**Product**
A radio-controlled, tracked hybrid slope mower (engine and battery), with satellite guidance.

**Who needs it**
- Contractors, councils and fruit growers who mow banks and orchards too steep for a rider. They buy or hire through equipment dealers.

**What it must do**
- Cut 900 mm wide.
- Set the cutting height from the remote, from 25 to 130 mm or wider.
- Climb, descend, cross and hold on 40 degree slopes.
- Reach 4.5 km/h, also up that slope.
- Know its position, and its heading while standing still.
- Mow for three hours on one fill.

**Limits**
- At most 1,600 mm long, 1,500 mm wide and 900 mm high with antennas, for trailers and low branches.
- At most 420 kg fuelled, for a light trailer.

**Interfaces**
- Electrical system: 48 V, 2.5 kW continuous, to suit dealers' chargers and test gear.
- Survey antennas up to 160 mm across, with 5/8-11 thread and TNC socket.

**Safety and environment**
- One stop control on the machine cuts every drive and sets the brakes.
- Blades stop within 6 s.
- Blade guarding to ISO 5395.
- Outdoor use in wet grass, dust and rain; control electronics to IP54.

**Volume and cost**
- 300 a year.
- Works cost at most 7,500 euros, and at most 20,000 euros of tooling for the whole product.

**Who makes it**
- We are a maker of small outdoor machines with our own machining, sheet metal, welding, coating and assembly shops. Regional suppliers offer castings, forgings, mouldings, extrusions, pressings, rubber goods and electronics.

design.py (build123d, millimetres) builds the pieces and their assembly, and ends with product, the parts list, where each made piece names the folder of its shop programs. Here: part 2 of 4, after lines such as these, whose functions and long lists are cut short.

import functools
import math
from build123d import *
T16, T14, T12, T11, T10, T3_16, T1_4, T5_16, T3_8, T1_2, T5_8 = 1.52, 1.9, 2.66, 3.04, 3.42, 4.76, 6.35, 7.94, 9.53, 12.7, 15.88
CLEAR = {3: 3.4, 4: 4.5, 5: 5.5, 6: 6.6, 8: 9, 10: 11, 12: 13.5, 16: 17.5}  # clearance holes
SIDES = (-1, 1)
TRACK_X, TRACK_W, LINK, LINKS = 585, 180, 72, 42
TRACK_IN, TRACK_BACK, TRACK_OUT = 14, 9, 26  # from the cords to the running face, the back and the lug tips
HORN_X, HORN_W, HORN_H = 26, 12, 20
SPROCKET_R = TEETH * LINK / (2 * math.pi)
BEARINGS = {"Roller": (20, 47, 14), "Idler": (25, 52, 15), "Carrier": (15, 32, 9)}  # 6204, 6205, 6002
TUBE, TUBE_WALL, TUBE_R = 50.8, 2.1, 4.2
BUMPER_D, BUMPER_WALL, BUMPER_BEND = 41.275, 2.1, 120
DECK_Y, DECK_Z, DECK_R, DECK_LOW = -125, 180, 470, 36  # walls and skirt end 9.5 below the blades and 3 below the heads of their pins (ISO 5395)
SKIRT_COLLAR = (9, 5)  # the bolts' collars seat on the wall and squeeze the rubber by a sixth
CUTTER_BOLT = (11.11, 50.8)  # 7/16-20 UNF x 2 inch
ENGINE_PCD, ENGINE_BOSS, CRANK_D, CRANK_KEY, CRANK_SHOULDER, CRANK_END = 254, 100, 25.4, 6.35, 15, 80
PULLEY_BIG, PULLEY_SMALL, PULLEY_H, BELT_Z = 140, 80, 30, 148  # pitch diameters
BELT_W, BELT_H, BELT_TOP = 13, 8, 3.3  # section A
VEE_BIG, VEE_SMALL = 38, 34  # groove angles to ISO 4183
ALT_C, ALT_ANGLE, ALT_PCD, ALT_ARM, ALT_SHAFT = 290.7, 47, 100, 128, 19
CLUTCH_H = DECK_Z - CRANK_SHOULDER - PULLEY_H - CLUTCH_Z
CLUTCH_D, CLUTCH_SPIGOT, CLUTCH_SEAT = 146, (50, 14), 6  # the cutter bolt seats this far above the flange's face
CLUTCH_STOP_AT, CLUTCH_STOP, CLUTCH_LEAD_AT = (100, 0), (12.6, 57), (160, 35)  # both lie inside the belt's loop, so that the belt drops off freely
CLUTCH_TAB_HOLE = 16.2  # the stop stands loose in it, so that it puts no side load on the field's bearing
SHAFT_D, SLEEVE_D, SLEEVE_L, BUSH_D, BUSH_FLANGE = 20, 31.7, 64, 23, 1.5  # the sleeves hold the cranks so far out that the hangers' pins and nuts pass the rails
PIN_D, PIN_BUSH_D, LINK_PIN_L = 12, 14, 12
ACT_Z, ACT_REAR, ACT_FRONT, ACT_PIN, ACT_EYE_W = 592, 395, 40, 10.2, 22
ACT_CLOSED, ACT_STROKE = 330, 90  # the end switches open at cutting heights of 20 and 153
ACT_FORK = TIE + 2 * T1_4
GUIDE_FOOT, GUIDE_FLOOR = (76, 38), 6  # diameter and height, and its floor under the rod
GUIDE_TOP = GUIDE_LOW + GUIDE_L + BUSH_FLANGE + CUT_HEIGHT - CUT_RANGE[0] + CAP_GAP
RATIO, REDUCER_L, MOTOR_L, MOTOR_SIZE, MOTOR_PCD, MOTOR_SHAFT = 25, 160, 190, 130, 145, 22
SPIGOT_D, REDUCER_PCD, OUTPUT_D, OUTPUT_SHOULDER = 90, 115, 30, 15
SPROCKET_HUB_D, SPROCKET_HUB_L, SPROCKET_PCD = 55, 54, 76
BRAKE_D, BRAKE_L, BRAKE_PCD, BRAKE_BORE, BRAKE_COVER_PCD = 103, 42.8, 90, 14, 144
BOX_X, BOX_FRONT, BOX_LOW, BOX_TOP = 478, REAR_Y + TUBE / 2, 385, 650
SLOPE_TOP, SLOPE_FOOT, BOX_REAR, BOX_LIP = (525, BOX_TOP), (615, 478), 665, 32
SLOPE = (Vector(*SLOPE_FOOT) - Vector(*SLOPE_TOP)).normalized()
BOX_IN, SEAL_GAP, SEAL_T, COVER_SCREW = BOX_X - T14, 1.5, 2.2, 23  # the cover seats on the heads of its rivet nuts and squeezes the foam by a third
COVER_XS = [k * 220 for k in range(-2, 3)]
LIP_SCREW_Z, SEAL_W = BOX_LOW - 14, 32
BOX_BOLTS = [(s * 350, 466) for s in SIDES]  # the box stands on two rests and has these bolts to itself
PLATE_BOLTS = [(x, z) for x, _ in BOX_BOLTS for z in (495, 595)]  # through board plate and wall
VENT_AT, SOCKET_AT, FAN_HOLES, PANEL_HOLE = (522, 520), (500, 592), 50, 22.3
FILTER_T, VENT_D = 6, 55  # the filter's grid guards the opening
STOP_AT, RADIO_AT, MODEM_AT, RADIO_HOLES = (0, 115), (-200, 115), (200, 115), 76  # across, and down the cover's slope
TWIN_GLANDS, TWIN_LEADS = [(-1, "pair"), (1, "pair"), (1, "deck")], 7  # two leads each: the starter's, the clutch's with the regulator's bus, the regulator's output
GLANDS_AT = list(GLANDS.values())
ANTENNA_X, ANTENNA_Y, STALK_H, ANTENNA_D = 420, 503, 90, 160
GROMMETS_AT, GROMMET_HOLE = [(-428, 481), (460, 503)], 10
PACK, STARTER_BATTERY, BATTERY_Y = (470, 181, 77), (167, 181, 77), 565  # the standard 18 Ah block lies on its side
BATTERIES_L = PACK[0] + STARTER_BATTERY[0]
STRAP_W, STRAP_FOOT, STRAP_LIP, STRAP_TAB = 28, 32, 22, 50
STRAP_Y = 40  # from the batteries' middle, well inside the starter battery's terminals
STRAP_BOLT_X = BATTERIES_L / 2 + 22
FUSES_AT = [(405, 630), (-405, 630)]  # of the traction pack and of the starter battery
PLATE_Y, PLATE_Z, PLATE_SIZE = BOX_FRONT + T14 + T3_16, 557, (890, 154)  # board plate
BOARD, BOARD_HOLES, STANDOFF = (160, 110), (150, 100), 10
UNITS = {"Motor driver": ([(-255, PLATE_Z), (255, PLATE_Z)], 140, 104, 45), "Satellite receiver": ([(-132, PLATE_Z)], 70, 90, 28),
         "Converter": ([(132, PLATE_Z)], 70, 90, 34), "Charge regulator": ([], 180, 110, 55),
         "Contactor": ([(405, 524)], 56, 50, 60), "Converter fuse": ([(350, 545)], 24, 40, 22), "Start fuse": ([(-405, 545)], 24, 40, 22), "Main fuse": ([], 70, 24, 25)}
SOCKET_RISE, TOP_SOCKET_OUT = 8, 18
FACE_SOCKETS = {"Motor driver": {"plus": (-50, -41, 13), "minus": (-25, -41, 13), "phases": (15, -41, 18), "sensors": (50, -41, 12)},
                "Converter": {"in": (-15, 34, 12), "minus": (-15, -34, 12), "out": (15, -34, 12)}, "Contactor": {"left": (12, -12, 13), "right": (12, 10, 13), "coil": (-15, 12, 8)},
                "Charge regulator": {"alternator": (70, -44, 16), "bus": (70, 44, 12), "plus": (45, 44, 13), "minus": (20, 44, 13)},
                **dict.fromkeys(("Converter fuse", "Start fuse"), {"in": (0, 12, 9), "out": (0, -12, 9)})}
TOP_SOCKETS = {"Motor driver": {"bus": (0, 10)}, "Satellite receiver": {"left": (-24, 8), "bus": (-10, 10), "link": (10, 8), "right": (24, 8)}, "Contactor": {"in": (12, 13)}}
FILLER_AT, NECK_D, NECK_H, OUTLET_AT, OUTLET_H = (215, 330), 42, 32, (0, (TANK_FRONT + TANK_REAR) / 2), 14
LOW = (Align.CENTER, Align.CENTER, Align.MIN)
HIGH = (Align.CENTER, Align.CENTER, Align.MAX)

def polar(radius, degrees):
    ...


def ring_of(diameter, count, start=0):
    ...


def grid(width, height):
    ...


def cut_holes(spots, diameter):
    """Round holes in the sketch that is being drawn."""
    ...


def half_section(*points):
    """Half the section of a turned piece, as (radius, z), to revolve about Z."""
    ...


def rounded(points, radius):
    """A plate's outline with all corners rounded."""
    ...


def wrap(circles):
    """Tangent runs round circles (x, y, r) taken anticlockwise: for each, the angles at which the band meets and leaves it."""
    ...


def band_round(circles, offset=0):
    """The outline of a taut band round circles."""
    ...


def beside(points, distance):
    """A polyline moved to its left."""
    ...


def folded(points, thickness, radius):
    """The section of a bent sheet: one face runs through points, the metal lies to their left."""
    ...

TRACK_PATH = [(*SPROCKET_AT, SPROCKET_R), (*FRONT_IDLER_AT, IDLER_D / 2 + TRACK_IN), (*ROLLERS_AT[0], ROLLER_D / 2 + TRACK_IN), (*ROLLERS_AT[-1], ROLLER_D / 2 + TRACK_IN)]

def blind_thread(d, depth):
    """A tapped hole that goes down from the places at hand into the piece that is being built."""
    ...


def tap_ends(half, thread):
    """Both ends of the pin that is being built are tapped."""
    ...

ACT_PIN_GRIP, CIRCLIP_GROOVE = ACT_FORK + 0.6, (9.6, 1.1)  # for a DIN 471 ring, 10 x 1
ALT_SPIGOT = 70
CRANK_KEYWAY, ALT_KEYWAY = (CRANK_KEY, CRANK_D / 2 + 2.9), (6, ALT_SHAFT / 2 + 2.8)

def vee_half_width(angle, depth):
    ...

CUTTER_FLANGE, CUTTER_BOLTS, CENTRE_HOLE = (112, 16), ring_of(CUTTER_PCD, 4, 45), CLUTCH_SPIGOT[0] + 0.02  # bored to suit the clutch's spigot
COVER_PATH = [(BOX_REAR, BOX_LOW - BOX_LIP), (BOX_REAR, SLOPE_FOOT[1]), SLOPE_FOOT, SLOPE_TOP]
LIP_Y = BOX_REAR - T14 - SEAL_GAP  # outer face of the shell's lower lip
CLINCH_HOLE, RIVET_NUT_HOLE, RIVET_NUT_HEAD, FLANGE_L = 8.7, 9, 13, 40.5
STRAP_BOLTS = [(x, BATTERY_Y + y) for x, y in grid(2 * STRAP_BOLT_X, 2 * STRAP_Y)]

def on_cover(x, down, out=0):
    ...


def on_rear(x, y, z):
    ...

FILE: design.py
def make_box_shell():
    knee = Vector(SLOPE_TOP[0] + (T14 + SEAL_GAP) / SLOPE.Y, BOX_TOP)
    with BuildPart() as shell:
        with BuildSketch(Plane.YZ):
            add(folded([knee + SLOPE * FLANGE_L, knee, (BOX_FRONT, BOX_TOP), (BOX_FRONT, BOX_LOW), (LIP_Y - T14, BOX_LOW), (LIP_Y - T14, BOX_LOW - BOX_LIP)], T14, T14))
        extrude(amount=BOX_IN, both=True)
        for spots, diameter in (([on_cover(x, COVER_SCREW, -T14 - SEAL_GAP) for x in COVER_XS], RIVET_NUT_HOLE),
                                ([on_rear(x, LIP_Y, LIP_SCREW_Z) for x in COVER_XS], RIVET_NUT_HOLE),
                                ([on_rear(x, BOX_FRONT, z) for x, z in BOX_BOLTS + PLATE_BOLTS], CLEAR[8]),
                                ([(x, y, BOX_LOW) for x, y in STRAP_BOLTS], 7.5),
                                ([(x, y + v, BOX_LOW) for x, y in FUSES_AT for _, v in unit_holes("Main fuse")], CLEAR[4]),
                                ([(x, y, BOX_LOW) for x, y in GLANDS_AT], 20.4),
                                ([(s * ANTENNA_X, ANTENNA_Y, BOX_TOP) for s in SIDES], CLEAR[10]),
                                ([(x, y, BOX_TOP) for x, y in GROMMETS_AT], GROMMET_HOLE)):
            with Locations(*spots):
                Cylinder(diameter / 2, 3 * T14, mode=Mode.SUBTRACT)
    return shell.part


def make_box_side():
    with BuildPart() as side:
        with BuildSketch():
            add(rounded([(BOX_FRONT, BOX_LOW), (BOX_REAR - 30, BOX_LOW), (BOX_REAR - 12, BOX_LOW - BOX_LIP), *COVER_PATH, (BOX_FRONT, BOX_TOP)], 3))
            cut_holes([SOCKET_AT], PANEL_HOLE)
            with Locations(VENT_AT):
                cut_holes(grid(FAN_HOLES, FAN_HOLES), CLEAR[4])
                Circle(VENT_D / 2, mode=Mode.SUBTRACT)
        extrude(amount=T14)
    return side.part


def make_box_cover():
    with BuildPart() as cover:
        with BuildSketch(Plane.YZ):
            add(folded([*COVER_PATH[:3], Vector(*SLOPE_TOP) + SLOPE * 3], T14, T14))
        extrude(amount=BOX_IN - 0.8, both=True)
        for spots, diameter in (([on_cover(x, COVER_SCREW) for x in COVER_XS] + [on_rear(x, BOX_REAR, LIP_SCREW_Z) for x in COVER_XS], 7.5),
                                ([on_cover(*STOP_AT)], PANEL_HOLE), ([on_cover(*RADIO_AT), on_cover(*MODEM_AT)], 12),
                                ([on_cover(x + s * RADIO_HOLES / 2, down) for x, down in (RADIO_AT, MODEM_AT) for s in SIDES], CLEAR[4])):
            with Locations(*spots):
                Cylinder(diameter / 2, 3 * T14, mode=Mode.SUBTRACT)
    return cover.part


def make_cover_gasket():
    """It runs from side to side and butts on the ends of the side gaskets, so that the seal is closed all round."""
    with BuildPart() as gasket:
        with BuildSketch():
            Rectangle(2 * BOX_IN, SEAL_W)
            cut_holes([(x, 0) for x in COVER_XS], RIVET_NUT_HEAD)
        extrude(amount=SEAL_T)
    return gasket.part


SIDE_SEAL, SIDE_SEAL_R, SIDE_SQUEEZE = 6, 3, 1.8
SIDE_SEAL_PATH = beside([(BOX_REAR, LIP_SCREW_Z + SEAL_W / 2), *COVER_PATH[1:3], Vector(*SLOPE_TOP) + SLOPE * (COVER_SCREW + SEAL_W / 2)], T14 - SIDE_SQUEEZE)


def make_side_gasket():
    with BuildPart() as gasket:
        with BuildSketch():
            add(folded(SIDE_SEAL_PATH, SIDE_SEAL, SIDE_SEAL_R))
        extrude(amount=SIDE_SEAL)
    return gasket.part


def make_seal_ledge():
    """It backs the side gasket against the cover."""
    with BuildPart() as ledge:
        with BuildSketch():
            add(rounded([*beside(SIDE_SEAL_PATH, SIDE_SEAL + 0.01), *reversed(beside(SIDE_SEAL_PATH, SIDE_SEAL + 9))], SIDE_SEAL_R))
        extrude(amount=T5_16)
    return ledge.part


def make_stalk_plate():
    """It carries an antenna's leverage to both bends of the box's top; the notch clears a grommet."""
    front, rear = BOX_FRONT + 2 * T14 + 2 - ANTENNA_Y, SLOPE_TOP[0] - 8 - ANTENNA_Y
    with BuildPart() as plate:
        with BuildSketch():
            add(rounded([(-25, front), (25, front), (25, rear), (-25, rear)], 3))
            cut_holes([(0, 0)], CLEAR[10])
            with Locations((GROMMETS_AT[0][0] + ANTENNA_X, GROMMETS_AT[0][1] - ANTENNA_Y - 10)):
                SlotCenterToCenter(20, 14, rotation=90, mode=Mode.SUBTRACT)
        extrude(amount=T3_16)
    return plate.part


def make_battery_strap():
    """A hoop over both batteries; two tabs, toward +y, fold down over their sides."""
    half, high, side = BATTERIES_L / 2 + 0.3, PACK[2], PACK[1] / 2 + 0.3 - STRAP_Y
    with BuildPart() as strap:
        with BuildSketch(Plane.XZ):
            add(folded([(-half - T12 - STRAP_FOOT, 0), (-half, 0), (-half, high), (half, high), (half, 0), (half + T12 + STRAP_FOOT, 0)], T12, T12))
        extrude(amount=STRAP_W / 2, both=True)
        with BuildSketch(*[Plane.YZ.offset(s * (BATTERIES_L - STARTER_BATTERY[0]) / 2) for s in SIDES]):
            add(folded([(0, high), (side, high), (side, high - STRAP_LIP)], T12, T12))
        extrude(amount=STRAP_TAB / 2, both=True)
        with Locations(*[(s * STRAP_BOLT_X, 0) for s in SIDES]):
            Cylinder(CLINCH_HOLE / 2, 3 * T12, mode=Mode.SUBTRACT)
    return strap.part


def unit_holes(name):
    _, width, height, _ = UNITS[name]
    return grid(width - 30, height + 15) if width > 100 else [(0, s * (height + 15) / 2) for s in SIDES]


def make_board_plate():
    """Seen from the rear, so its x is the product's -x. It spreads the drivers' heat into the box's wall."""
    with BuildPart() as plate:
        with BuildSketch():
            RectangleRounded(*PLATE_SIZE, 6)
            cut_holes([(x, z - PLATE_Z) for x, z in PLATE_BOLTS], CLEAR[8])
            cut_holes(grid(*BOARD_HOLES), 3)
            cut_holes([(u - x, v + z - PLATE_Z) for name in UNITS for x, z in UNITS[name][0] for u, v in unit_holes(name)], 4)
        extrude(amount=T3_16)
    return plate.part


def make_controller_board():
    with BuildPart() as board:
        with BuildSketch():
            Rectangle(*BOARD)
            cut_holes(grid(*BOARD_HOLES), 3.2)
        extrude(amount=1.6)
    return board.part


STUD_D, STUD_PITCH, STUD_L, STALK_THREAD = 15.875, 25.4 / 11, 16, 23  # 5/8-11 survey thread


def make_antenna_stalk():
    r = STUD_D / 2
    with BuildPart() as stalk:
        revolve(half_section((0, 0), (10.5, 0), (10.5, STALK_H), (r - 1.7, STALK_H), (r - 1.7, STALK_H + 4), (r, STALK_H + 4), (r, STALK_H + STUD_L - 1.5), (r - 1.5, STALK_H + STUD_L), (0, STALK_H + STUD_L)), Axis.Z)
        with Locations(Rot(180, 0, 0)):
            blind_thread(10, STALK_THREAD)
    return stalk.part


# ---------------------------------------------------------------- Bought units

def track_stations(phase):
    """Places along the track's cords, one a link, from the rearmost point of the sprocket: x along the track, y outward."""
    runs, angles = [], wrap(TRACK_PATH)
    for k, ((y, z, r), (meet, leave)) in enumerate(zip(TRACK_PATH, angles)):
        runs.append(Edge.make_circle(r, Plane((y, z, 0)), meet, leave))
        following = TRACK_PATH[(k + 1) % len(TRACK_PATH)]
        runs.append(Edge.make_line(Vector(y, z) + polar(r, leave), Vector(*following[:2]) + polar(following[2], leave)))
    total, start, stations = sum(run.length for run in runs), SPROCKET_R * math.radians(-angles[0][0] % 360), []
    for link in range(LINKS):
        along = (start + (link + phase) * total / LINKS) % total
        for run in runs:
            if along <= run.length:
                stations.append(Plane(run @ (along / run.length), x_dir=-(run % (along / run.length)), z_dir=(0, 0, 1)).location)
                break
            along -= run.length
    return stations


def track_lug():
    """One block of the tread: wide at the track's edge, narrow toward its middle."""
    tip = Plane.XZ.offset(-TRACK_OUT)
    with BuildPart() as lug:
        with BuildSketch(tip):
            Polygon((-9, 6), (9, 6), (9, 36), (19, 52), (19, TRACK_W / 2 - 5), (-17, TRACK_W / 2 - 5), (-17, 52), (-9, 36), align=None)
        extrude(amount=TRACK_OUT - 5)
        draft(lug.faces().filter_by(Plane.XZ, reverse=True), tip, -11)
    return lug.part


def make_track():
    with BuildPart() as horn:
        with BuildSketch():
            Polygon((-16, 4 - TRACK_IN), (-7, -TRACK_IN - HORN_H), (7, -TRACK_IN - HORN_H), (16, 4 - TRACK_IN), align=None)
        extrude(amount=HORN_W / 2, both=True)
    with BuildPart() as pocket:
        with BuildSketch():
            Polygon((-23, -TRACK_IN - 4), (23, -TRACK_IN - 4), (14, 4), (-14, 4), align=None)
        extrude(amount=T5_8 / 2 + 2.5, both=True)
    lug = track_lug()
    with BuildPart() as track:
        extrude(band_round(TRACK_PATH, TRACK_BACK), amount=TRACK_W / 2, both=True)
        add([spot * lug for spot in track_stations(0.25)] + [spot * Rot(0, 180, 0) * lug for spot in track_stations(0.75)])
        extrude(band_round(TRACK_PATH, -TRACK_IN), amount=TRACK_W, both=True, mode=Mode.SUBTRACT)
        add([spot * Pos(0, 0, s * HORN_X) * horn.part for spot in track_stations(0.5) for s in SIDES])
        add([spot * pocket.part for spot in track_stations(0)], mode=Mode.SUBTRACT)
        split(bisect_by=Plane.XZ, keep=Keep.BOTTOM)  # the lugs that roll under the end rollers are pressed flat
    return track.part


def make_reducer_housing():
    """The face that seats on the drive plate is z = 0; the output points to +z."""
    with BuildPart() as housing:
        revolve(half_section((0, 6), (SPIGOT_D / 2 - 1, 6), (SPIGOT_D / 2, 5), (SPIGOT_D / 2, 0), (70, 0), (70, -26), (64, -32), (64, -68), (67, -68), (67, -122), (56, -130), (56, 18 - REDUCER_L), (0, 18 - REDUCER_L)), Axis.Z)
        with BuildSketch(Plane.XY.offset(-REDUCER_L)):
            RectangleRounded(MOTOR_SIZE, MOTOR_SIZE, 12)
            cut_holes(ring_of(MOTOR_PCD, 4, 45), 8)
        extrude(amount=18)
        with Locations(*ring_of(REDUCER_PCD, 6)):
            Cylinder(5, 20, align=HIGH, mode=Mode.SUBTRACT)
        with Locations((0, 0, -REDUCER_L)):
            Cylinder(55.05, 4, align=LOW, mode=Mode.SUBTRACT)  # the motor's spigot
            Cylinder(20.05, REDUCER_L + 6, align=LOW, mode=Mode.SUBTRACT)
        with Locations((0, 0, -70)):
            Cylinder(48.05, 60, mode=Mode.SUBTRACT)  # room of the planet carriers
        with Locations((0, 64, -50)):
            Cylinder(7, 20, rotation=(90, 0, 0))  # breather
    return housing.part


OUTPUT_END = OUTPUT_SHOULDER + SPROCKET_HUB_L - 2


def key_seat(shaft, width, depth, middle, length):
    """A keyway in the +x side of the shaft that is being built."""
    with BuildSketch(Plane.YZ.offset(shaft / 2 - depth), mode=Mode.PRIVATE) as seat:
        with Locations((0, middle)):
            SlotOverall(length, width, rotation=90)
    extrude(seat.sketch, amount=depth + 1, mode=Mode.SUBTRACT)


def make_reducer_output():
    with BuildPart() as shaft:
        revolve(half_section((0, -69.9), (48, -69.9), (48, -40.1), (20, -40.1), (20, OUTPUT_SHOULDER), (OUTPUT_D / 2, OUTPUT_SHOULDER), (OUTPUT_D / 2, OUTPUT_END - 1), (OUTPUT_D / 2 - 1, OUTPUT_END), (0, OUTPUT_END)), Axis.Z)
        key_seat(OUTPUT_D, 8, 4, OUTPUT_SHOULDER + 25, 40)
        with Locations((0, 0, OUTPUT_END)):
            Cylinder(6, 28, align=HIGH, mode=Mode.SUBTRACT)
    return shaft.part


def make_reducer_input():
    with BuildPart() as sun:
        revolve(half_section((0, -70.1), (0, -108), (MOTOR_SHAFT / 2, -108), (MOTOR_SHAFT / 2, -150), (20, -150), (20, -99.9), (48, -99.9), (48, -70.1)), Axis.Z)
        with Locations((0, 0, -150)):
            Box(MOTOR_SHAFT / 2 + 2.8, 6, 42, align=(Align.MIN, Align.CENTER, Align.MIN), mode=Mode.SUBTRACT)
    return sun.part


MOTOR_FLANGE, TERMINAL_BOX, MOTOR_PLUGS = 12, (-60, -130, 87), (12, 76)  # the box's ends and top; the sockets, aside and up


def make_motor_stator():
    """The flange face is z = 0; the shaft points to +z, the brake sits on the tail."""
    with BuildPart() as case:
        with BuildSketch():
            RectangleRounded(MOTOR_SIZE, MOTOR_SIZE, 12)
            cut_holes(ring_of(MOTOR_PCD, 4, 45), CLEAR[8])
        extrude(amount=-MOTOR_FLANGE)
        Cylinder(55, 3, align=LOW)
        with BuildSketch():
            Circle(57)
            with PolarLocations(58, 24, 7.5):
                Rectangle(10, 4)  # cooling ribs
        extrude(amount=-MOTOR_L)
        with BuildSketch(Plane.XY.offset(-MOTOR_L)):
            Circle(63)
            with PolarLocations(BRAKE_COVER_PCD / 2 - 5, 4):
                SlotCenterToCenter(10, 14)
            cut_holes(ring_of(BRAKE_COVER_PCD, 4), 5)
        extrude(amount=14)
        with Locations((0, TERMINAL_BOX[2], TERMINAL_BOX[0])):
            Box(50, 40, TERMINAL_BOX[0] - TERMINAL_BOX[1], align=(Align.CENTER, Align.MAX, Align.MAX))
        with Locations(*[(s * MOTOR_PLUGS[0], MOTOR_PLUGS[1], TERMINAL_BOX[0]) for s in SIDES]):
            Cylinder(9, SOCKET_RISE, align=LOW)
        with Locations(*[(x, y, -MOTOR_L) for x, y in ring_of(BRAKE_PCD, 3, 90)]):
            Cylinder(2.5, 12, align=LOW, mode=Mode.SUBTRACT)
        Cylinder(12.55, 2 * MOTOR_L, mode=Mode.SUBTRACT)
        with Locations((0, 0, -MOTOR_L / 2)):
            Cylinder(35.5, 120.2, mode=Mode.SUBTRACT)  # air gap
    return case.part


def make_motor_rotor():
    front, back = 60 - MOTOR_L / 2, -60 - MOTOR_L / 2
    with BuildPart() as rotor:
        revolve(half_section((0, 48), (MOTOR_SHAFT / 2, 48), (MOTOR_SHAFT / 2, 4), (12.5, 4), (12.5, front), (35, front), (35, back), (12.5, back), (12.5, 1 - MOTOR_L), (BRAKE_BORE / 2, 1 - MOTOR_L), (BRAKE_BORE / 2, -MOTOR_L - 24), (0, -MOTOR_L - 24)), Axis.Z)
        key_seat(MOTOR_SHAFT, 6, 3.5, 28, 20)
        key_seat(BRAKE_BORE, 5, 3, -MOTOR_L - 11, 16)
    return rotor.part


def make_brake_body():
    with BuildPart() as body:
        with Locations((0, 0, 7)):
            Cylinder(BRAKE_D / 2, BRAKE_L - 7, align=LOW)  # armature plate and coil
        chamfer(body.edges().group_by(Axis.Z)[-1], 1)
        with Locations(*ring_of(BRAKE_PCD, 3, 90)):
            Cylinder(4.5, 7, align=LOW)
            Cylinder(2.65, BRAKE_L, align=LOW, mode=Mode.SUBTRACT)
        Cylinder(15.5, BRAKE_L, align=LOW, mode=Mode.SUBTRACT)
    return body.part


def make_brake_disc():
    with BuildPart() as disc:
        Cylinder(39.5, 7, align=LOW)
        Cylinder(15, 20, align=LOW)
        Cylinder(BRAKE_BORE / 2, 20, align=LOW, mode=Mode.SUBTRACT)
        Box(BRAKE_BORE / 2 + 2.3, 5, 20, align=(Align.MAX, Align.CENTER, Align.MIN), mode=Mode.SUBTRACT)
    return disc.part


BRAKE_LEAD = 30


def make_brake_cover():
    with BuildPart() as cover:
        Cylinder(60, 56, align=LOW)
        fillet(cover.edges().group_by(Axis.Z)[-1], 6)
        with BuildSketch():
            Circle(63)
            with PolarLocations(BRAKE_COVER_PCD / 2 - 5, 4):
                SlotCenterToCenter(10, 14)
            cut_holes(ring_of(BRAKE_COVER_PCD, 4), CLEAR[5])
        extrude(amount=3)
        Cylinder(57, 53, align=LOW, mode=Mode.SUBTRACT)
        with Locations((0, 58, BRAKE_LEAD)):
            Cylinder(2.5, 8, rotation=(90, 0, 0), mode=Mode.SUBTRACT)  # the coil's lead
    return cover.part


# The engine's origin is where the crankshaft leaves its mounting face; the cylinder points to -y.
BORE_Z, CASE_TOP, SHROUD_TOP, HEAD_Y = 147, 205, 315, -322
INLET_AT, STARTER_AT, DIPSTICK_AT = (95, -285, 110), (-150, 85), (-205, 105)


@functools.cache
def make_engine_crankcase():
    with BuildPart() as case:
        with BuildSketch():
            Circle(122)
            with PolarLocations(ENGINE_PCD / 2, 4, 45):
                Circle(18)
        extrude(amount=24)
        Cylinder(ENGINE_BOSS / 2, 8, align=HIGH)
        with BuildSketch(Plane.XY.offset(24)):
            with Locations((0, -10)):
                RectangleRounded(256, 310, 95)
        extrude(amount=CASE_TOP - 24)
        with BuildSketch(Plane.XY.offset(72)):  # the sump's joint
            with Locations((0, -10)):
                RectangleRounded(270, 324, 102)
        extrude(amount=14)
        with Locations((0, -230, BORE_Z - 5)):
            Box(104, 170, 104)  # barrel
        with BuildSketch(*[Plane.XZ.offset(172 + 12 * k) for k in range(9)]):  # cooling fins
            with Locations((0, BORE_Z - 8)):
                RectangleRounded(160, 130, 20)
        extrude(amount=4)
        with BuildSketch(Plane.XZ.offset(-HEAD_Y)):  # cylinder head
            with Locations((0, BORE_Z)):
                RectangleRounded(132, 104, 12)
        extrude(amount=-44)
        with BuildSketch(Plane.XZ.offset(-HEAD_Y - 10)):  # exhaust port, and the cast foot under the head
            add(rounded([(-122, 48), (52, 48), (64, 96), (-70, 96), (-70, 150), (-106, 150), (-106, 92), (-122, 88)], 6))
        extrude(amount=-34)
        with Locations((-25, -222, 24)):
            Box(140, 150, 30, align=LOW)
        with Locations((-25, -297, 24)), GridLocations(44, 0, 4, 1):
            Box(6, 10, 24, align=LOW)  # ribs of the foot
        with Locations((-25, -297, 39)):
            Cylinder(6, 14, rotation=(90, 0, 0))  # its bolt
        with Locations(*[(x, HEAD_Y + 10, z) for x, z in ((-98, 82), (-90, 108), (-35, 72), (30, 72))]):
            Cylinder(7, 14, rotation=(90, 0, 0))  # head and port bolts
        with Locations(*ring_of(ENGINE_PCD, 4, 45)):
            Cylinder(5, 23, align=LOW, mode=Mode.SUBTRACT)
        Cylinder(17.55, 3 * CASE_TOP, mode=Mode.SUBTRACT)
        with Locations((0, 0, 110)):
            Cylinder(70.5, 100.2, mode=Mode.SUBTRACT)  # the crank's room
    return case.part


def make_engine_crankshaft():
    with BuildPart() as crank:
        revolve(half_section((0, -CRANK_END), (CRANK_D / 2 - 1, -CRANK_END), (CRANK_D / 2, 1 - CRANK_END), (CRANK_D / 2, -CRANK_SHOULDER), (17.5, -CRANK_SHOULDER), (17.5, 60), (70, 60), (70, 160), (17.5, 160),
                             (17.5, CASE_TOP + 8), (110, CASE_TOP + 8), (110, CASE_TOP + 55), (0, CASE_TOP + 55)), Axis.Z)  # with its flywheel
        key_seat(CRANK_D, CRANK_KEY, 3.6, -47, 55)
        with Locations((0, 0, -CRANK_END)):
            Cylinder(CUTTER_BOLT[0] / 2, 30, align=LOW, mode=Mode.SUBTRACT)  # 7/16-20
    return crank.part


def make_rocker_cover():
    with BuildPart() as cover:
        with BuildSketch(Plane.XZ.offset(-HEAD_Y)):
            with Locations((0, BORE_Z)):
                RectangleRounded(128, 100, 10)
        extrude(amount=4)
        with BuildSketch(Plane.XZ.offset(4 - HEAD_Y)):
            with Locations((0, BORE_Z)):
                RectangleRounded(116, 84, 14)
        extrude(amount=30, taper=6)
        fillet(cover.edges().group_by(Axis.Y)[0], 7)
        with Locations(*[(x, HEAD_Y - 4, BORE_Z + z) for x, z in grid(116, 89)]):
            Cylinder(4, 9, rotation=(90, 0, 0))
    return cover.part


@functools.cache
def make_engine_shroud():
    with BuildPart() as shroud:
        with BuildSketch(Plane.XY.offset(CASE_TOP)):
            add(band_round([(0, 0, 188), (-58, -268, 62), (58, -268, 62)]))
        extrude(amount=SHROUD_TOP - CASE_TOP)
        fillet(shroud.edges().group_by(Axis.Z)[-1], 42)
        with Locations((0, 0, SHROUD_TOP - 2)):
            Cylinder(140, 12, align=LOW)
            Cylinder(124, 30, align=LOW)
        chamfer(shroud.edges().group_by(Axis.Z)[-1], 7)
        with BuildSketch(Plane.XY.offset(SHROUD_TOP)):  # the raised panel over the cylinder
            add(rounded([(-82, -152), (-58, -280), (58, -280), (82, -152)], 16))
        extrude(amount=3, taper=30)
        with Locations(*[(s * 22, -330, CASE_TOP + 8) for s in SIDES]):
            Cylinder(6, 10, rotation=(90, 0, 0))  # its screws
        with Locations((0, 0, CASE_TOP)):
            Cylinder(116, SHROUD_TOP + 24 - CASE_TOP, align=LOW, mode=Mode.SUBTRACT)
        with BuildSketch(Plane.XY.offset(SHROUD_TOP + 20)):  # the fan's screen
            for radius in (106, 89, 72, 55, 38):
                Circle(radius + 4)
                Circle(radius - 4, mode=Mode.SUBTRACT)
            with PolarLocations(70, 8):
                Rectangle(100, 6, mode=Mode.SUBTRACT)
        extrude(amount=10, mode=Mode.SUBTRACT)
    return shroud.part


def make_carburettor():
    x, y, z = INLET_AT
    with BuildPart() as carburettor:
        with Locations((x + 8, y - 14, z + 22)):
            Box(74, 42, 34)
        fillet(carburettor.edges(), 4)
        with Locations((x + 12, y - 14, z + 8)):
            Cylinder(24, 48, align=HIGH)  # float bowl
        fillet(carburettor.edges().group_by(Axis.Z)[0], 8)
        with Locations(*[(x + 12, y - 14, z - drop) for drop in (2, 18)]):
            Cylinder(26, 3)  # the bowl's joint and bead
        with Locations((x + 50, y - 14, z + 22)):
            Cylinder(4, 20, rotation=(0, 90, 0))  # fuel inlet
    return carburettor.part


def make_air_cleaner():
    with BuildPart() as cleaner:
        with Locations((136, -255, 149)):
            Box(104, 150, 56, align=LOW)
        fillet(cleaner.edges().filter_by(Axis.Z), 14)
        with Locations((162, -245, CASE_TOP)):
            Box(58, 150, 80, align=LOW)
        fillet(cleaner.edges().group_by(Axis.Z)[-1], 16)
        add([make_engine_shroud(), make_engine_crankcase()], mode=Mode.SUBTRACT)
    return cleaner.part


def make_silencer():
    x, y, width, length = -196, -205, 150, 220
    with BuildPart() as silencer:
        with BuildSketch(Plane.XY.offset(24)):
            with Locations((x, y)):
                RectangleRounded(width, length, 40)
        extrude(amount=140)
        fillet(silencer.edges().group_by(Axis.Z)[0] + silencer.edges().group_by(Axis.Z)[-1], 10)
        with BuildSketch(*[Plane.XY.offset(48 + 25 * k) for k in range(5)]):  # hoops of the guard
            with Locations((x, y)):
                RectangleRounded(width + 14, length + 14, 47)
        extrude(amount=3.5)
        with BuildSketch(Plane.XZ.offset(-y)):  # the catalyst on top
            with Locations((x + 12, 178)):
                SlotOverall(100, 44)
        extrude(amount=90, both=True)
        with BuildSketch(*[Plane.XZ.offset(-y - 82 + 27 * k) for k in range(7)]):
            with Locations((x + 12, 178)):
                SlotOverall(110, 52)
        extrude(amount=3.5)
        with Locations(*[(x + 12, y - 91, 178 + 12 * s) for s in SIDES]):
            Box(84, 5, 3.5)  # bars of its guard
        with Locations((x + width / 2 - 5, -295, 122)):
            Cylinder(14, 40, rotation=(0, 90, 0))  # from the exhaust port
        with Locations((x - width / 2, y - 45, 112)):
            Cylinder(13, 64, rotation=(0, 90, 0))  # tail pipe
            Cylinder(11, 64, rotation=(0, 90, 0), mode=Mode.SUBTRACT)
        add(make_engine_crankcase(), mode=Mode.SUBTRACT)
    return silencer.part


def make_starter_motor():
    with BuildPart() as starter:
        with Locations((*STARTER_AT, 90)):
            Cylinder(36, CASE_TOP - 90, align=LOW)
        fillet(starter.edges().group_by(Axis.Z)[0], 6)
        with Locations((STARTER_AT[0], STARTER_AT[1] + 40, 140)):
            Box(34, 30, 44)  # solenoid and the loom's socket
        add(make_engine_crankcase(), mode=Mode.SUBTRACT)
    return starter.part


def make_dipstick():
    with BuildPart() as stick:
        with Locations((*DIPSTICK_AT, 40)):
            Cylinder(9, 245, align=LOW)
        with Locations((*DIPSTICK_AT, 285)):
            Cylinder(15, 24, align=LOW)
        fillet(stick.edges().group_by(Axis.Z)[-1], 5)
        with BuildSketch(Plane.XY.offset(30)):
            SlotCenterPoint((DIPSTICK_AT[0] * 0.75, DIPSTICK_AT[1] * 0.75), DIPSTICK_AT, 24)
        extrude(amount=22)
        add(make_engine_crankcase(), mode=Mode.SUBTRACT)
    return stick.part


# The clutch's origin is the middle of its blade flange. Without current, springs press the armature down on the brake plate.
def make_clutch_field():
    r, tab = CLUTCH_D / 2, CLUTCH_H - 9
    with BuildPart() as field:
        revolve(half_section((20.05, 38.1), (r - 2.5, 38.1), (r - 2.5, 21.9), (r - 13, 21.9), (r - 13, 19), (r, 19), (r, CLUTCH_H - 2), (20.05, CLUTCH_H - 2)), Axis.Z)  # coil, cage and brake plate
        with BuildSketch(Plane.XY.offset(tab)):
            add(band_round([(*CLUTCH_STOP_AT, 15), (r - 25, 0, 22)]))
            cut_holes([CLUTCH_STOP_AT], CLUTCH_TAB_HOLE)
        extrude(amount=4)
    return field.part


def make_clutch_rotor():
    """Its sleeve is keyed on the crankshaft and drawn up against the pulley by the cutter bolt."""
    r, floor = CLUTCH_D / 2 - 3, CLUTCH_SEAT + 12
    with BuildPart() as rotor:
        revolve(half_section((5.75, CLUTCH_SEAT), (20, CLUTCH_SEAT), (20, 30), (r, 30), (r, 38), (20, 38), (20, CLUTCH_H), (5.75, CLUTCH_H)), Axis.Z)
        with Locations((0, 0, floor)):
            Cylinder(CRANK_D / 2, CLUTCH_H, align=LOW, mode=Mode.SUBTRACT)  # 1 inch engine shaft, 1/4 inch key
            Box(CRANK_KEYWAY[1], CRANK_KEYWAY[0], CLUTCH_H, align=(Align.MIN, Align.CENTER, Align.MIN), mode=Mode.SUBTRACT)
    return rotor.part


def make_clutch_output():
    """Armature, hub and blade flange, with the spigot that centres blade and carrier."""
    (spigot, depth), (flange, thickness), r = CLUTCH_SPIGOT, CUTTER_FLANGE, CLUTCH_D / 2 - 3
    with BuildPart() as output:
        revolve(half_section((18, -depth), (spigot / 2 - 1, -depth), (spigot / 2, 1 - depth), (spigot / 2, 0), (flange / 2, 0), (flange / 2, thickness), (33, thickness), (33, 22), (r, 22), (r, 30),
                             (20, 30), (20, CLUTCH_SEAT), (18, CLUTCH_SEAT)), Axis.Z)
        with Locations(*CUTTER_BOLTS):
            Cylinder(5, thickness, align=LOW, mode=Mode.SUBTRACT)
    return output.part


ALT_FACE = DECK_Z + T1_4
ALT_SHOULDER = ALT_FACE - DECK_Z + CRANK_SHOULDER
ALT_END, ALT_H, ALT_PLUG = ALT_SHOULDER + PULLEY_H - 2, 150, (86, 80)


def make_alternator_stator():
    with BuildPart() as case:
        with BuildSketch():
            Circle(63)
            with PolarLocations(64, 24):
                Rectangle(12, 4)
        extrude(amount=ALT_H - 12)
        Cylinder(70, 16, align=LOW)
        Cylinder(58, ALT_H, align=LOW)
        Cylinder(ALT_SPIGOT / 2, 4, align=HIGH)
        with Locations((ALT_PLUG[0], 0, ALT_PLUG[1])):
            Box(30, 44, 44, align=(Align.MAX, Align.CENTER, Align.CENTER))  # terminal box
        with Locations(*ring_of(ALT_PCD, 4, 45)):
            Cylinder(4, 17, align=LOW, mode=Mode.SUBTRACT)
        with Locations((0, 0, -4)):
            Cylinder(12.55, 140, align=LOW, mode=Mode.SUBTRACT)
        with Locations((0, 0, 70)):
            Cylinder(38.5, 90.2, mode=Mode.SUBTRACT)
    return case.part


def make_alternator_rotor():
    r = ALT_SHAFT / 2
    with BuildPart() as rotor:
        revolve(half_section((0, -ALT_END), (r, -ALT_END), (r, -ALT_SHOULDER), (12.5, -ALT_SHOULDER), (12.5, 25), (38, 25), (38, 115), (12.5, 115), (12.5, 134), (0, 134)), Axis.Z)
        key_seat(ALT_SHAFT, 6, 3.5, -ALT_SHOULDER - 14, 20)
        with Locations((0, 0, -ALT_END)):
            Cylinder(4, 20, align=LOW, mode=Mode.SUBTRACT)
    return rotor.part


def make_v_belt():
    wheels = [(0, 0, PULLEY_BIG / 2), (ALT_C, 0, PULLEY_SMALL / 2)]
    meet = wrap(wheels)[0][0]
    narrow = vee_half_width(VEE_BIG, BELT_H)  # as it lies in the larger pulley
    with BuildPart() as belt:
        with BuildSketch(Plane((*polar(PULLEY_BIG / 2, meet), 0), x_dir=(*polar(1, meet), 0), z_dir=(*polar(1, meet + 90), 0))):
            Polygon((BELT_TOP, -BELT_W / 2), (BELT_TOP, BELT_W / 2), (BELT_TOP - BELT_H, narrow), (BELT_TOP - BELT_H, -narrow), align=None)
        sweep(path=band_round(wheels).wire())
    return belt.part


# The actuator's origin is its rear pin, which lies along x; the rod points to -y.
ACT_GEAR, ACT_NOSE, ACT_MOTOR = 85, 286, (-58, 38)

def actuator_drive(s):
    """Rear fork, worm gear case, and the motor, which points toward the middle of the mower."""
    with BuildPart() as drive:
        with BuildSketch(Plane.YZ):
            add(rounded([(-24, -26), (-24, 34), (-40, 56), (-ACT_GEAR, 56), (-ACT_GEAR, -26)], 6))
        extrude(amount=26, both=True)
        with BuildSketch(Plane.YZ):
            with Locations((-14, 0)):
                SlotCenterToCenter(28, 26)
            cut_holes([(0, 0)], ACT_PIN)
        extrude(amount=ACT_FORK / 2, both=True)
        Box(T1_4 + 0.6, 36, 40, mode=Mode.SUBTRACT)
        with BuildSketch(Plane.YZ):
            with Locations(ACT_MOTOR):
                Circle(25)
        extrude(amount=-s * 92)
        with BuildSketch(Plane.YZ.offset(-s * 88)):
            with Locations(ACT_MOTOR):
                Circle(26.5)
        extrude(amount=-s * 8)
    return drive.part


def make_left_actuator_drive():
    return actuator_drive(1)


def make_right_actuator_drive():
    return actuator_drive(-1)


def make_actuator_tube():
    with BuildPart() as tube:
        with BuildSketch(Plane.XZ.offset(ACT_GEAR)):
            Circle(19)
            with Locations((0, 28)):
                RectangleRounded(30, 28, 8)  # end switches and potentiometer
            Circle(12.6, mode=Mode.SUBTRACT)
        extrude(amount=ACT_NOSE - ACT_GEAR)
    return tube.part


def make_actuator_cap():
    with BuildPart() as cap:
        with BuildSketch(Plane.XZ.offset(ACT_NOSE)):
            Circle(21)
            with Locations((0, 28)):
                RectangleRounded(34, 32, 9)
            Circle(12.6, mode=Mode.SUBTRACT)  # with the wiper
        extrude(amount=14)
    return cap.part


def make_actuator_rod():
    """Its origin is the front pin."""
    with BuildPart() as rod:
        with BuildSketch(Plane.XZ.offset(13)):
            Circle(12.5)
        extrude(amount=-(13 + ACT_CLOSED - ACT_GEAR))
        chamfer(rod.edges().group_by(Axis.Y)[0], 2)
        Cylinder(ACT_PIN / 2, 30, rotation=(0, 90, 0), mode=Mode.SUBTRACT)
        with Locations(*[(s * (ACT_EYE_W / 2 + 2), 0) for s in SIDES]):
            Box(4, 48, 30, mode=Mode.SUBTRACT)  # flats of the eye
    return rod.part


GUIDE_ROD_L = GUIDE_TOP - DECK_Z - GUIDE_FLOOR


def make_guide_rod():
    with BuildPart() as rod:
        Cylinder(SHAFT_D / 2, GUIDE_ROD_L)
        chamfer(rod.edges().filter_by(GeomType.CIRCLE), 1)
        tap_ends(GUIDE_ROD_L / 2, 10)
    return rod.part


TNC_X, RIM_Z = 30, 33


def make_antenna_base():
    r = ANTENNA_D / 2
    with BuildPart() as base:
        revolve(half_section((0, 0), (26, 0), (38, 6), (46, 15), (r - 4, RIM_Z - 4), (r, RIM_Z - 3), (r, RIM_Z), (0, RIM_Z)), Axis.Z)
        with Locations((TNC_X, 0, -10)):
            Cylinder(6, 20, align=LOW)  # TNC socket
        Cylinder(STUD_D / 2, STUD_L + 4, align=LOW, mode=Mode.SUBTRACT)  # 5/8-11
    return base.part


def make_antenna_dome():
    r = ANTENNA_D / 2
    with BuildPart() as dome:
        with BuildSketch(Plane.XZ):
            with BuildLine():
                Polyline((0, RIM_Z + 32), (0, RIM_Z), (r, RIM_Z), (r, RIM_Z + 4))
                Spline((r, RIM_Z + 4), (r - 16, RIM_Z + 15), (r / 2, RIM_Z + 26), (0, RIM_Z + 32), tangents=((-0.6, 1), (-1, 0)))
            make_face()
        revolve(axis=Axis.Z)
    return dome.part


def make_fuel_cap():
    """The neck's rim seals against z = 0."""
    with BuildPart() as cap:
        revolve(half_section((0, 4), (27, 4), (30, 1), (30, -6), (26, -9), (26, -19), (NECK_D / 2, -19), (NECK_D / 2, 0), (0, 0)), Axis.Z)
        with PolarLocations(33, 10):
            Cylinder(5, 20, mode=Mode.SUBTRACT)  # finger grips
    return cap.part


TAP_L, TAP_THREAD = 52, 10


def make_fuel_tap():
    with BuildPart() as tap:
        extrude(hexagon(17), amount=6)
        revolve(half_section((0, -TAP_THREAD), (6, -TAP_THREAD), (6, 6), (12, 6), (12, 30), (3.5, 32), (3.5, TAP_L), (0, TAP_L)), Axis.Z)
        with Locations((0, 14, 18)):
            Box(6, 10, 24)  # lever
        Cylinder(2, 3 * TAP_L, mode=Mode.SUBTRACT)
    return tap.part


POLE_IN, POLE_H, PACK_SOCKETS = 45, 12, {"charger": -160, "bus": -130}  # along its top
STARTER_POLE, POLE_NOTCH = (STARTER_BATTERY[1] / 2 - 12, STARTER_BATTERY[2] - 14), (15, 24, 28)  # aside and up; the step that each stands in


def battery_case(size):
    with BuildPart() as case:
        Box(*size, align=LOW)
        fillet(case.edges().filter_by(Axis.Z), 5)
        chamfer(case.edges().group_by(Axis.Z)[-1], 2)
    return case.part


def make_traction_pack():
    length, _, height = PACK
    with BuildPart() as pack:
        add(battery_case(PACK))
        with Locations(*[(x, 0, height) for x in (POLE_IN - length / 2, length / 2 - POLE_IN, *PACK_SOCKETS.values())]):
            Cylinder(8, POLE_H, align=LOW)  # terminals and sockets
    return pack.part


def make_starter_battery():
    """Its terminals stand in two corners of the narrow face, which looks toward -x."""
    end, (aside, up) = -STARTER_BATTERY[0] / 2, STARTER_POLE
    with BuildPart() as battery:
        add(battery_case(STARTER_BATTERY))
        with Locations(*[(end + POLE_NOTCH[0] / 2, s * aside, up) for s in SIDES]):
            Box(*POLE_NOTCH, mode=Mode.SUBTRACT)
            Cylinder(6, POLE_NOTCH[0], rotation=(0, 90, 0))
    return battery.part


def unit_case(name, fins=0):
    """A sealed unit on a base with screw ears."""
    _, width, height, depth = UNITS[name]
    with BuildPart() as case:
        with BuildSketch():
            RectangleRounded(width, height + 26, 4)
            cut_holes(unit_holes(name), CLEAR[4])
        extrude(amount=4)
        with BuildSketch():
            RectangleRounded(width, height, 4)
        extrude(amount=depth)
        if fins:
            with Locations((0, 0, depth)):
                with GridLocations(width / (fins + 1), 0, fins, 1):
                    Box(width / (fins + 1) / 2, height - 44, 16, mode=Mode.SUBTRACT)
        for u, v, diameter in FACE_SOCKETS.get(name, {}).values():
            with Locations((u, v, depth)):
                Cylinder(diameter / 2, SOCKET_RISE, align=LOW)
        for u, diameter in TOP_SOCKETS.get(name, {}).values():
            with Locations((u, height / 2, TOP_SOCKET_OUT)):
                Cylinder(diameter / 2, 2 * SOCKET_RISE, rotation=(90, 0, 0))
    return case.part


def make_motor_driver():
    return unit_case("Motor driver", 12)


def make_satellite_receiver():
    return unit_case("Satellite receiver")


def make_converter():
    return unit_case("Converter", 6)


def make_charge_regulator():
    return unit_case("Charge regulator", 16)


def make_contactor():
    return unit_case("Contactor")


def make_converter_fuse():
    return unit_case("Converter fuse")


def make_start_fuse():
    return unit_case("Start fuse")


def make_main_fuse():
    """Under its cover, the MIDI fuse lies on two M5 studs 30 apart."""
    return unit_case("Main fuse")


def make_radio_receiver():
    with BuildPart() as radio:
        with BuildSketch():
            RectangleRounded(RADIO_HOLES + 12, 44, 5)
            cut_holes([(s * RADIO_HOLES / 2, 0) for s in SIDES], CLEAR[4])
        extrude(amount=4)
        Box(RADIO_HOLES - 14, 44, 20, align=LOW)
        fillet(radio.edges().group_by(Axis.Z)[-1], 3)
        Cylinder(5.5, 8, align=HIGH)  # cable outlet
    return radio.part


FAN_T = 25


def make_fan():
    with BuildPart() as fan:
        with BuildSketch():
            RectangleRounded(60, 60, 4)
            cut_holes(grid(FAN_HOLES, FAN_HOLES), 4.3)
            Circle(28.5, mode=Mode.SUBTRACT)
        extrude(amount=FAN_T)
        Cylinder(13, FAN_T - 2, align=LOW)
        with PolarLocations(20, 4, 45):
            Box(20, 3, 2, align=LOW)  # struts
        with Locations((0, 0, 13)):
            with PolarLocations(19, 7):
                Box(16, 14, 1.2, rotation=(40, 0, 0))  # blades
    return fan.part


def make_vent_filter():
    """A frame with its mat behind a grid."""
    with BuildPart() as frame:
        with BuildSketch():
            RectangleRounded(60, 60, 4)
            cut_holes(grid(FAN_HOLES, FAN_HOLES), CLEAR[4])
        extrude(amount=FILTER_T)
        with BuildSketch():
            Circle(28)
            with GridLocations(8, 0, 6, 1):
                Rectangle(1.6, 60, mode=Mode.SUBTRACT)
        extrude(amount=FILTER_T, mode=Mode.SUBTRACT)  # the mat lets air through and is left undrawn
    return frame.part


def panel_body(collar, rise, depth):
    """The body of a 22 mm panel fitting; its collar seats on z = 0."""
    with BuildPart() as body:
        Cylinder(collar / 2, rise, align=LOW)
        fillet(body.edges().group_by(Axis.Z)[-1], 1.2)
        Cylinder(11, depth, align=HIGH)
    return body.part


def make_charge_socket():
    with BuildPart() as socket:
        add(panel_body(34, 5, 26))
        with Locations((0, 0, 2)):
            Cylinder(11, 3, align=LOW, mode=Mode.SUBTRACT)
    return socket.part


ISOLATOR_NECK, ISOLATOR_DEPTH, ISOLATOR_STUDS = 14, 46, 24


def make_isolator():
    """Its body seats inside the wall at z = 0; the neck stands through it."""
    with BuildPart() as isolator:
        Cylinder(20, 30, align=HIGH)
        Cylinder(11, ISOLATOR_NECK, align=LOW)
        Cylinder(5, ISOLATOR_NECK, align=LOW, mode=Mode.SUBTRACT)
        with Locations(*[(s * ISOLATOR_STUDS / 2, 0) for s in SIDES]):
            Cylinder(4, ISOLATOR_DEPTH, align=HIGH)  # M8 studs
    return isolator.part


def make_isolator_key():
    with BuildPart() as key:
        Cylinder(5, ISOLATOR_NECK + 4, align=LOW)
        with BuildSketch(Plane.XY.offset(ISOLATOR_NECK + 2)):
            SlotOverall(36, 8)
        extrude(amount=14)
    return key.part


def make_panel_nut():
    with BuildPart() as nut:
        with BuildSketch():
            Circle(14.5)
            cut_holes(ring_of(29, 12), 2.9)
            Circle(11, mode=Mode.SUBTRACT)
        extrude(amount=6)
    return nut.part


def make_stop_button_body():
    return panel_body(29.5, 11, 13)


def make_stop_button_head():
    with BuildPart() as head:
        with Locations((0, 0, 20)):
            Cylinder(20, 19, align=LOW)
        fillet(head.edges().group_by(Axis.Z)[-1], 9.5)
        with Locations((0, 0, 11)):
            Cylinder(9, 10, align=LOW)
    return head.part


STOP_DEPTH = 47


def make_stop_button_contacts():
    with BuildPart() as contacts:
        with Locations((0, 0, -13)):
            Box(29.5, 29.5, 6, align=HIGH)
        with Locations((-5, 0, -19), (5, 0, -19)):
            Box(9.7, 38, STOP_DEPTH - 19, align=HIGH)
    return contacts.part


GLAND_H = 27


def gland(holes, diameter):
    with BuildPart() as body:
        extrude(hexagon(25), amount=17)
        Cylinder(12, GLAND_H, align=LOW)
        fillet(body.edges().group_by(Axis.Z)[-1], 4)
        Cylinder(10, 9, align=HIGH)
        with Locations(*holes):
            Cylinder(diameter / 2, 3 * GLAND_H, mode=Mode.SUBTRACT)
    return body.part


def make_cable_gland():
    return gland([(0, 0)], 13)


def make_twin_gland():
    return gland([(s * TWIN_LEADS / 2, 0) for s in SIDES], 6.2)


def make_gland_nut():
    return nut(20, 26, 6)


def grommet(panel):
    """Its bore is drawn as the 5 mm lead stretches it."""
    bore, r = 2.5, GROMMET_HOLE / 2
    with BuildPart() as body:
        revolve(half_section((bore, 2), (r + 1, 2), (r + 2, 0), (r, 0), (r, -panel), (r + 0.6, -panel), (r - 0.2, -panel - 2), (bore, -panel - 2)), Axis.Z)
    return body.part


def make_bumper_plug():  # its oversize ribs are drawn squeezed to the bore
    with BuildPart() as plug:
        Cylinder(BUMPER_D / 2, 5, align=LOW)
        fillet(plug.edges().group_by(Axis.Z)[-1], 3)
        Cylinder(BUMPER_D / 2 - BUMPER_WALL, 14, align=HIGH)
        Cylinder(BUMPER_D / 2 - BUMPER_WALL - 3, 14, align=HIGH, mode=Mode.SUBTRACT)
    return plug.part


def make_square_plug():  # its oversize ribs are drawn squeezed to the bore
    bore = TUBE - 2 * TUBE_WALL
    with BuildPart() as plug:
        with BuildSketch():
            RectangleRounded(TUBE, TUBE, TUBE_R)
        extrude(amount=4)
        with BuildSketch():
            RectangleRounded(bore, bore, TUBE_R - TUBE_WALL)
            Rectangle(bore - 6, bore - 6, mode=Mode.SUBTRACT)
        extrude(amount=-9)
    return plug.part


# ---------------------------------------------------------------- Standard parts

FLANGE_HEADS = {6: (10, 6.6, 14.2), 8: (13, 8.1, 18), 10: (15, 9.2, 22.3), 12: (16, 11.5, 26.6), CUTTER_BOLT[0]: (15.9, 10, 23.6)}  # DIN 6921 and IFI 111: across flats, height, flange


def hexagon(across_flats):
    with BuildSketch() as outline:
        RegularPolygon(across_flats / 2, 6, major_radius=False)
    return outline.sketch


def shank(d, length):
    Cylinder(d / 2, length - 0.6, align=HIGH)
    with Locations((0, 0, -length)):
        Cone(d / 2 - 0.6, d / 2, 0.6, align=LOW)


def flange_head(d, height):
    flats, _, flange = FLANGE_HEADS[d]
    extrude(hexagon(flats), amount=height)
    revolve(half_section((0, 0), (flange / 2, 0), (flange / 2, 0.15 * d), (flats / 2 - 0.2, 0.31 * d), (0, 0.31 * d)), Axis.Z)


def flange_bolt(d, length):
    with BuildPart() as bolt:
        flange_head(d, FLANGE_HEADS[d][1])
        shank(d, length)
    return bolt.part


def make_skirt_bolt():
    """Its collar seats on z = 0."""
    diameter, length = SKIRT_COLLAR
    with BuildPart() as head:
        flange_head(6, FLANGE_HEADS[6][1])
    with BuildPart() as bolt:
        with Locations((0, 0, length)):
            add(head.part)
        Cylinder(diameter / 2, length, align=LOW)
        shank(6, 12)
    return bolt.part


def flange_nut(d):
    with BuildPart() as body:
        flange_head(d, d)
        Cylinder(d / 2, d, align=LOW, mode=Mode.SUBTRACT)
    return body.part


def hex_bolt(d, length, flats, height):
    with BuildPart() as bolt:
        extrude(hexagon(flats), amount=height)
        shank(d, length)
    return bolt.part


def cap_screw(d, length):
    head, key = {5: (8.5, 4), 6: (10, 5), 8: (13, 6), 10: (16, 8)}[d]
    with BuildPart() as screw:
        Cylinder(head / 2, d, align=LOW)
        chamfer(screw.edges().group_by(Axis.Z)[-1], d / 10)
        extrude(Pos(0, 0, d) * hexagon(key), amount=-0.55 * d, mode=Mode.SUBTRACT)
        shank(d, length)
    return screw.part


def round_head_screw(d, length):
    """Pan heads with a cross recess to M4, button heads with a socket above."""
    head, height, key = {3: (5.6, 2.4, 0), 4: (8, 3.1, 0), 6: (10.5, 3.3, 4), 8: (14, 4.4, 5)}[d]
    with BuildPart() as screw:
        Cylinder(head / 2, height, align=LOW)
        fillet(screw.edges().group_by(Axis.Z)[-1], 0.6 * height if not key else 0.8 * height)
        if key:
            extrude(Pos(0, 0, height) * hexagon(key), amount=-0.6 * height, mode=Mode.SUBTRACT)
        else:
            with Locations((0, 0, height)):
                Box(0.8 * d, 0.2 * d, height, mode=Mode.SUBTRACT)
                Box(0.2 * d, 0.8 * d, height, mode=Mode.SUBTRACT)
        shank(d, length)
    return screw.part


def shoulder_screw(length):
    """ISO 7379, 12 mm with an M10 thread; the shoulder seats on z = 0."""
    with BuildPart() as screw:
        revolve(half_section((0, -16), (4.1, -16), (5, -15.1), (5, -3), (3.95, -3), (3.95, 0), (PIN_D / 2, 0), (PIN_D / 2, length), (9, length), (9, length + 7.3), (8.3, length + 8), (0, length + 8)), Axis.Z)
        extrude(Pos(0, 0, length + 8) * hexagon(6), amount=-4.9, mode=Mode.SUBTRACT)
    return screw.part


def nut(d, flats, height, insert=0):
    with BuildPart() as body:
        extrude(hexagon(flats), amount=height)
        if insert:
            Cylinder(0.47 * flats, height + insert, align=LOW)
        Cylinder(d / 2, height + insert, align=LOW, mode=Mode.SUBTRACT)
    return body.part


def ring(bore, outside, height):
    with BuildPart() as body:
        Cylinder(outside / 2, height, align=LOW)
        Cylinder(bore / 2, height, align=LOW, mode=Mode.SUBTRACT)
    return body.part


def bearing_ring(kind, outer):
    bore, outside, width = BEARINGS[kind]
    race = bore + 0.32 * (outside - bore)
    return ring(race + 0.6, outside, width) if outer else ring(bore, race, width)


def flanged_bush(bore, outside, length, flange, thickness):  # sold oversize for a press fit, drawn as fitted
    with BuildPart() as bush:
        revolve(half_section((bore / 2, thickness), (bore / 2, thickness - length), (outside / 2 - 0.4, thickness - length), (outside / 2, thickness - length + 0.8), (outside / 2, 0), (flange / 2, 0), (flange / 2, thickness)), Axis.Z)
    return bush.part


def parallel_key(width, height, length):
    with BuildPart() as key:
        with BuildSketch():
            SlotOverall(length, width)
        extrude(amount=height)
    return key.part


def make_circlip():
    seat = CIRCLIP_GROOVE[0] / 2
    with BuildPart() as clip:
        with BuildSketch():
            with Locations((0, 0.4)):
                Circle(seat + 1.4)
            with Locations((-2.7, -5.6), (2.7, -5.6)):
                RectangleRounded(3, 4, 0.8)
                Circle(0.75, mode=Mode.SUBTRACT)
            Circle(seat, mode=Mode.SUBTRACT)
            Rectangle(2.4, 10, align=(Align.CENTER, Align.MAX), mode=Mode.SUBTRACT)
        extrude(amount=1)
    return clip.part


def make_eye_bolt():
    with BuildPart() as bolt:
        revolve(half_section((0, -17), (4.1, -17), (5, -16.1), (5, 0), (12.5, 0), (12.5, 3.6), (3, 8), (0, 8)), Axis.Z)
        with Locations((0, 0, 22.5)):
            Torus(17.5, 5, rotation=(90, 0, 0))
    return bolt.part


def make_clinch_nut():
    with BuildPart() as body:
        revolve(half_section((3, -0.9), (CLINCH_HOLE / 2, -0.9), (CLINCH_HOLE / 2, 0), (5.5, 0), (5.5, 4), (3, 4)), Axis.Z)
    return body.part


def make_rivet_nut():
    """A closed-end nut with its head on z = 0, at its length as set; the fold of its neck is left undrawn."""
    with BuildPart() as body:
        revolve(half_section((3.6, SEAL_GAP), (RIVET_NUT_HEAD / 2, SEAL_GAP), (RIVET_NUT_HEAD / 2, 0), (RIVET_NUT_HOLE / 2, 0), (RIVET_NUT_HOLE / 2, -18.1), (4.1, -18.5), (0, -18.5), (0, -17), (3, -17), (3, -4), (3.6, -4)), Axis.Z)
    return body.part


def make_standoff():
    with BuildPart() as standoff:
        extrude(hexagon(5.5), amount=STANDOFF)
        Cylinder(1.5, 4, align=HIGH)
        with Locations((0, 0, STANDOFF)):
            Cylinder(1.5, 6, align=HIGH, mode=Mode.SUBTRACT)
    return standoff.part


# ---------------------------------------------------------------- Where each copy sits, in the order of assembly

PLACES, BODIES, JOINS, ORDER = {}, {"frame": []}, [], []
JOINTS, LOOPS, COUPLES, DRIVES, WHEELS = [], [], [], [], []
UP, DOWN, AHEAD, BEHIND = (0, 0, 1), (0, 0, -1), (0, -1, 0), (0, 1, 0)
HAND = {-1: "right", 1: "left"}  # as the mower drives, toward -y


def spot(origin, x_dir=(1, 0, 0), z_dir=UP):
    return Plane(origin, x_dir=x_dir, z_dir=z_dir).location


def outward(s, x, y, z):
    """On side s, with the piece's z pointing away from the middle."""
    return spot((s * x, y, z), (0, s, 0), (s, 0, 0))


def inward(s, x, y, z):
    return outward(-s, -x, y, z)


def upright(s, x, thickness, y=0, z=0):
    """A plate drawn in side view, with its inner face at x on side s."""
    return spot((x if s > 0 else -x - thickness, y, z), BEHIND, (1, 0, 0))


def below(x, y, z):
    return spot((x, y, z), z_dir=DOWN)


def axis_of(place):
    return tuple(round(v, 5) for v in Plane(place).z_dir)


def copy_at(name, place, body="frame"):
    PLACES.setdefault(name, []).append(place)
    copy = f"{name}-{len(PLACES[name])}"
    BODIES.setdefault(body, []).append(copy)
    return copy


def put(steps, copies, way=None, travel=60):
    steps.append({"put": copies, **({"from": way, "travel": travel} if way else {})})


def fit(steps, name, place, way=None, travel=60, body="frame", **joins):
    """One copy comes in from "way"; joins names what it is welded, pressed or glued to."""
    copy = copy_at(name, place, body)
    put(steps, [copy], way, travel)
    JOINS.extend([copy, other, kind] for kind, others in joins.items() for other in others)
    return copy


def fasten(steps, name, places, travel=45, body="frame", **joins):
    """Screws, nuts and bushes, which come in along their own z."""
    copies = [copy_at(name, place, body) for place in places]
    put(steps, copies, axis_of(places[0]), travel)
    JOINS.extend([copy, other, kind] for copy in copies for kind, others in joins.items() for other in others)
    return copies


def group(steps, name, inner_steps, way, travel):
    steps.append({"group": name, "steps": inner_steps})
    put(steps, [f"@{name}"], way, travel)


def hinge(name, on, at, axis=(1, 0, 0), **more):
    JOINTS.append({"name": name, "type": "hinge", "on": on, "moves": name, "at": at, "axis": axis, **more})
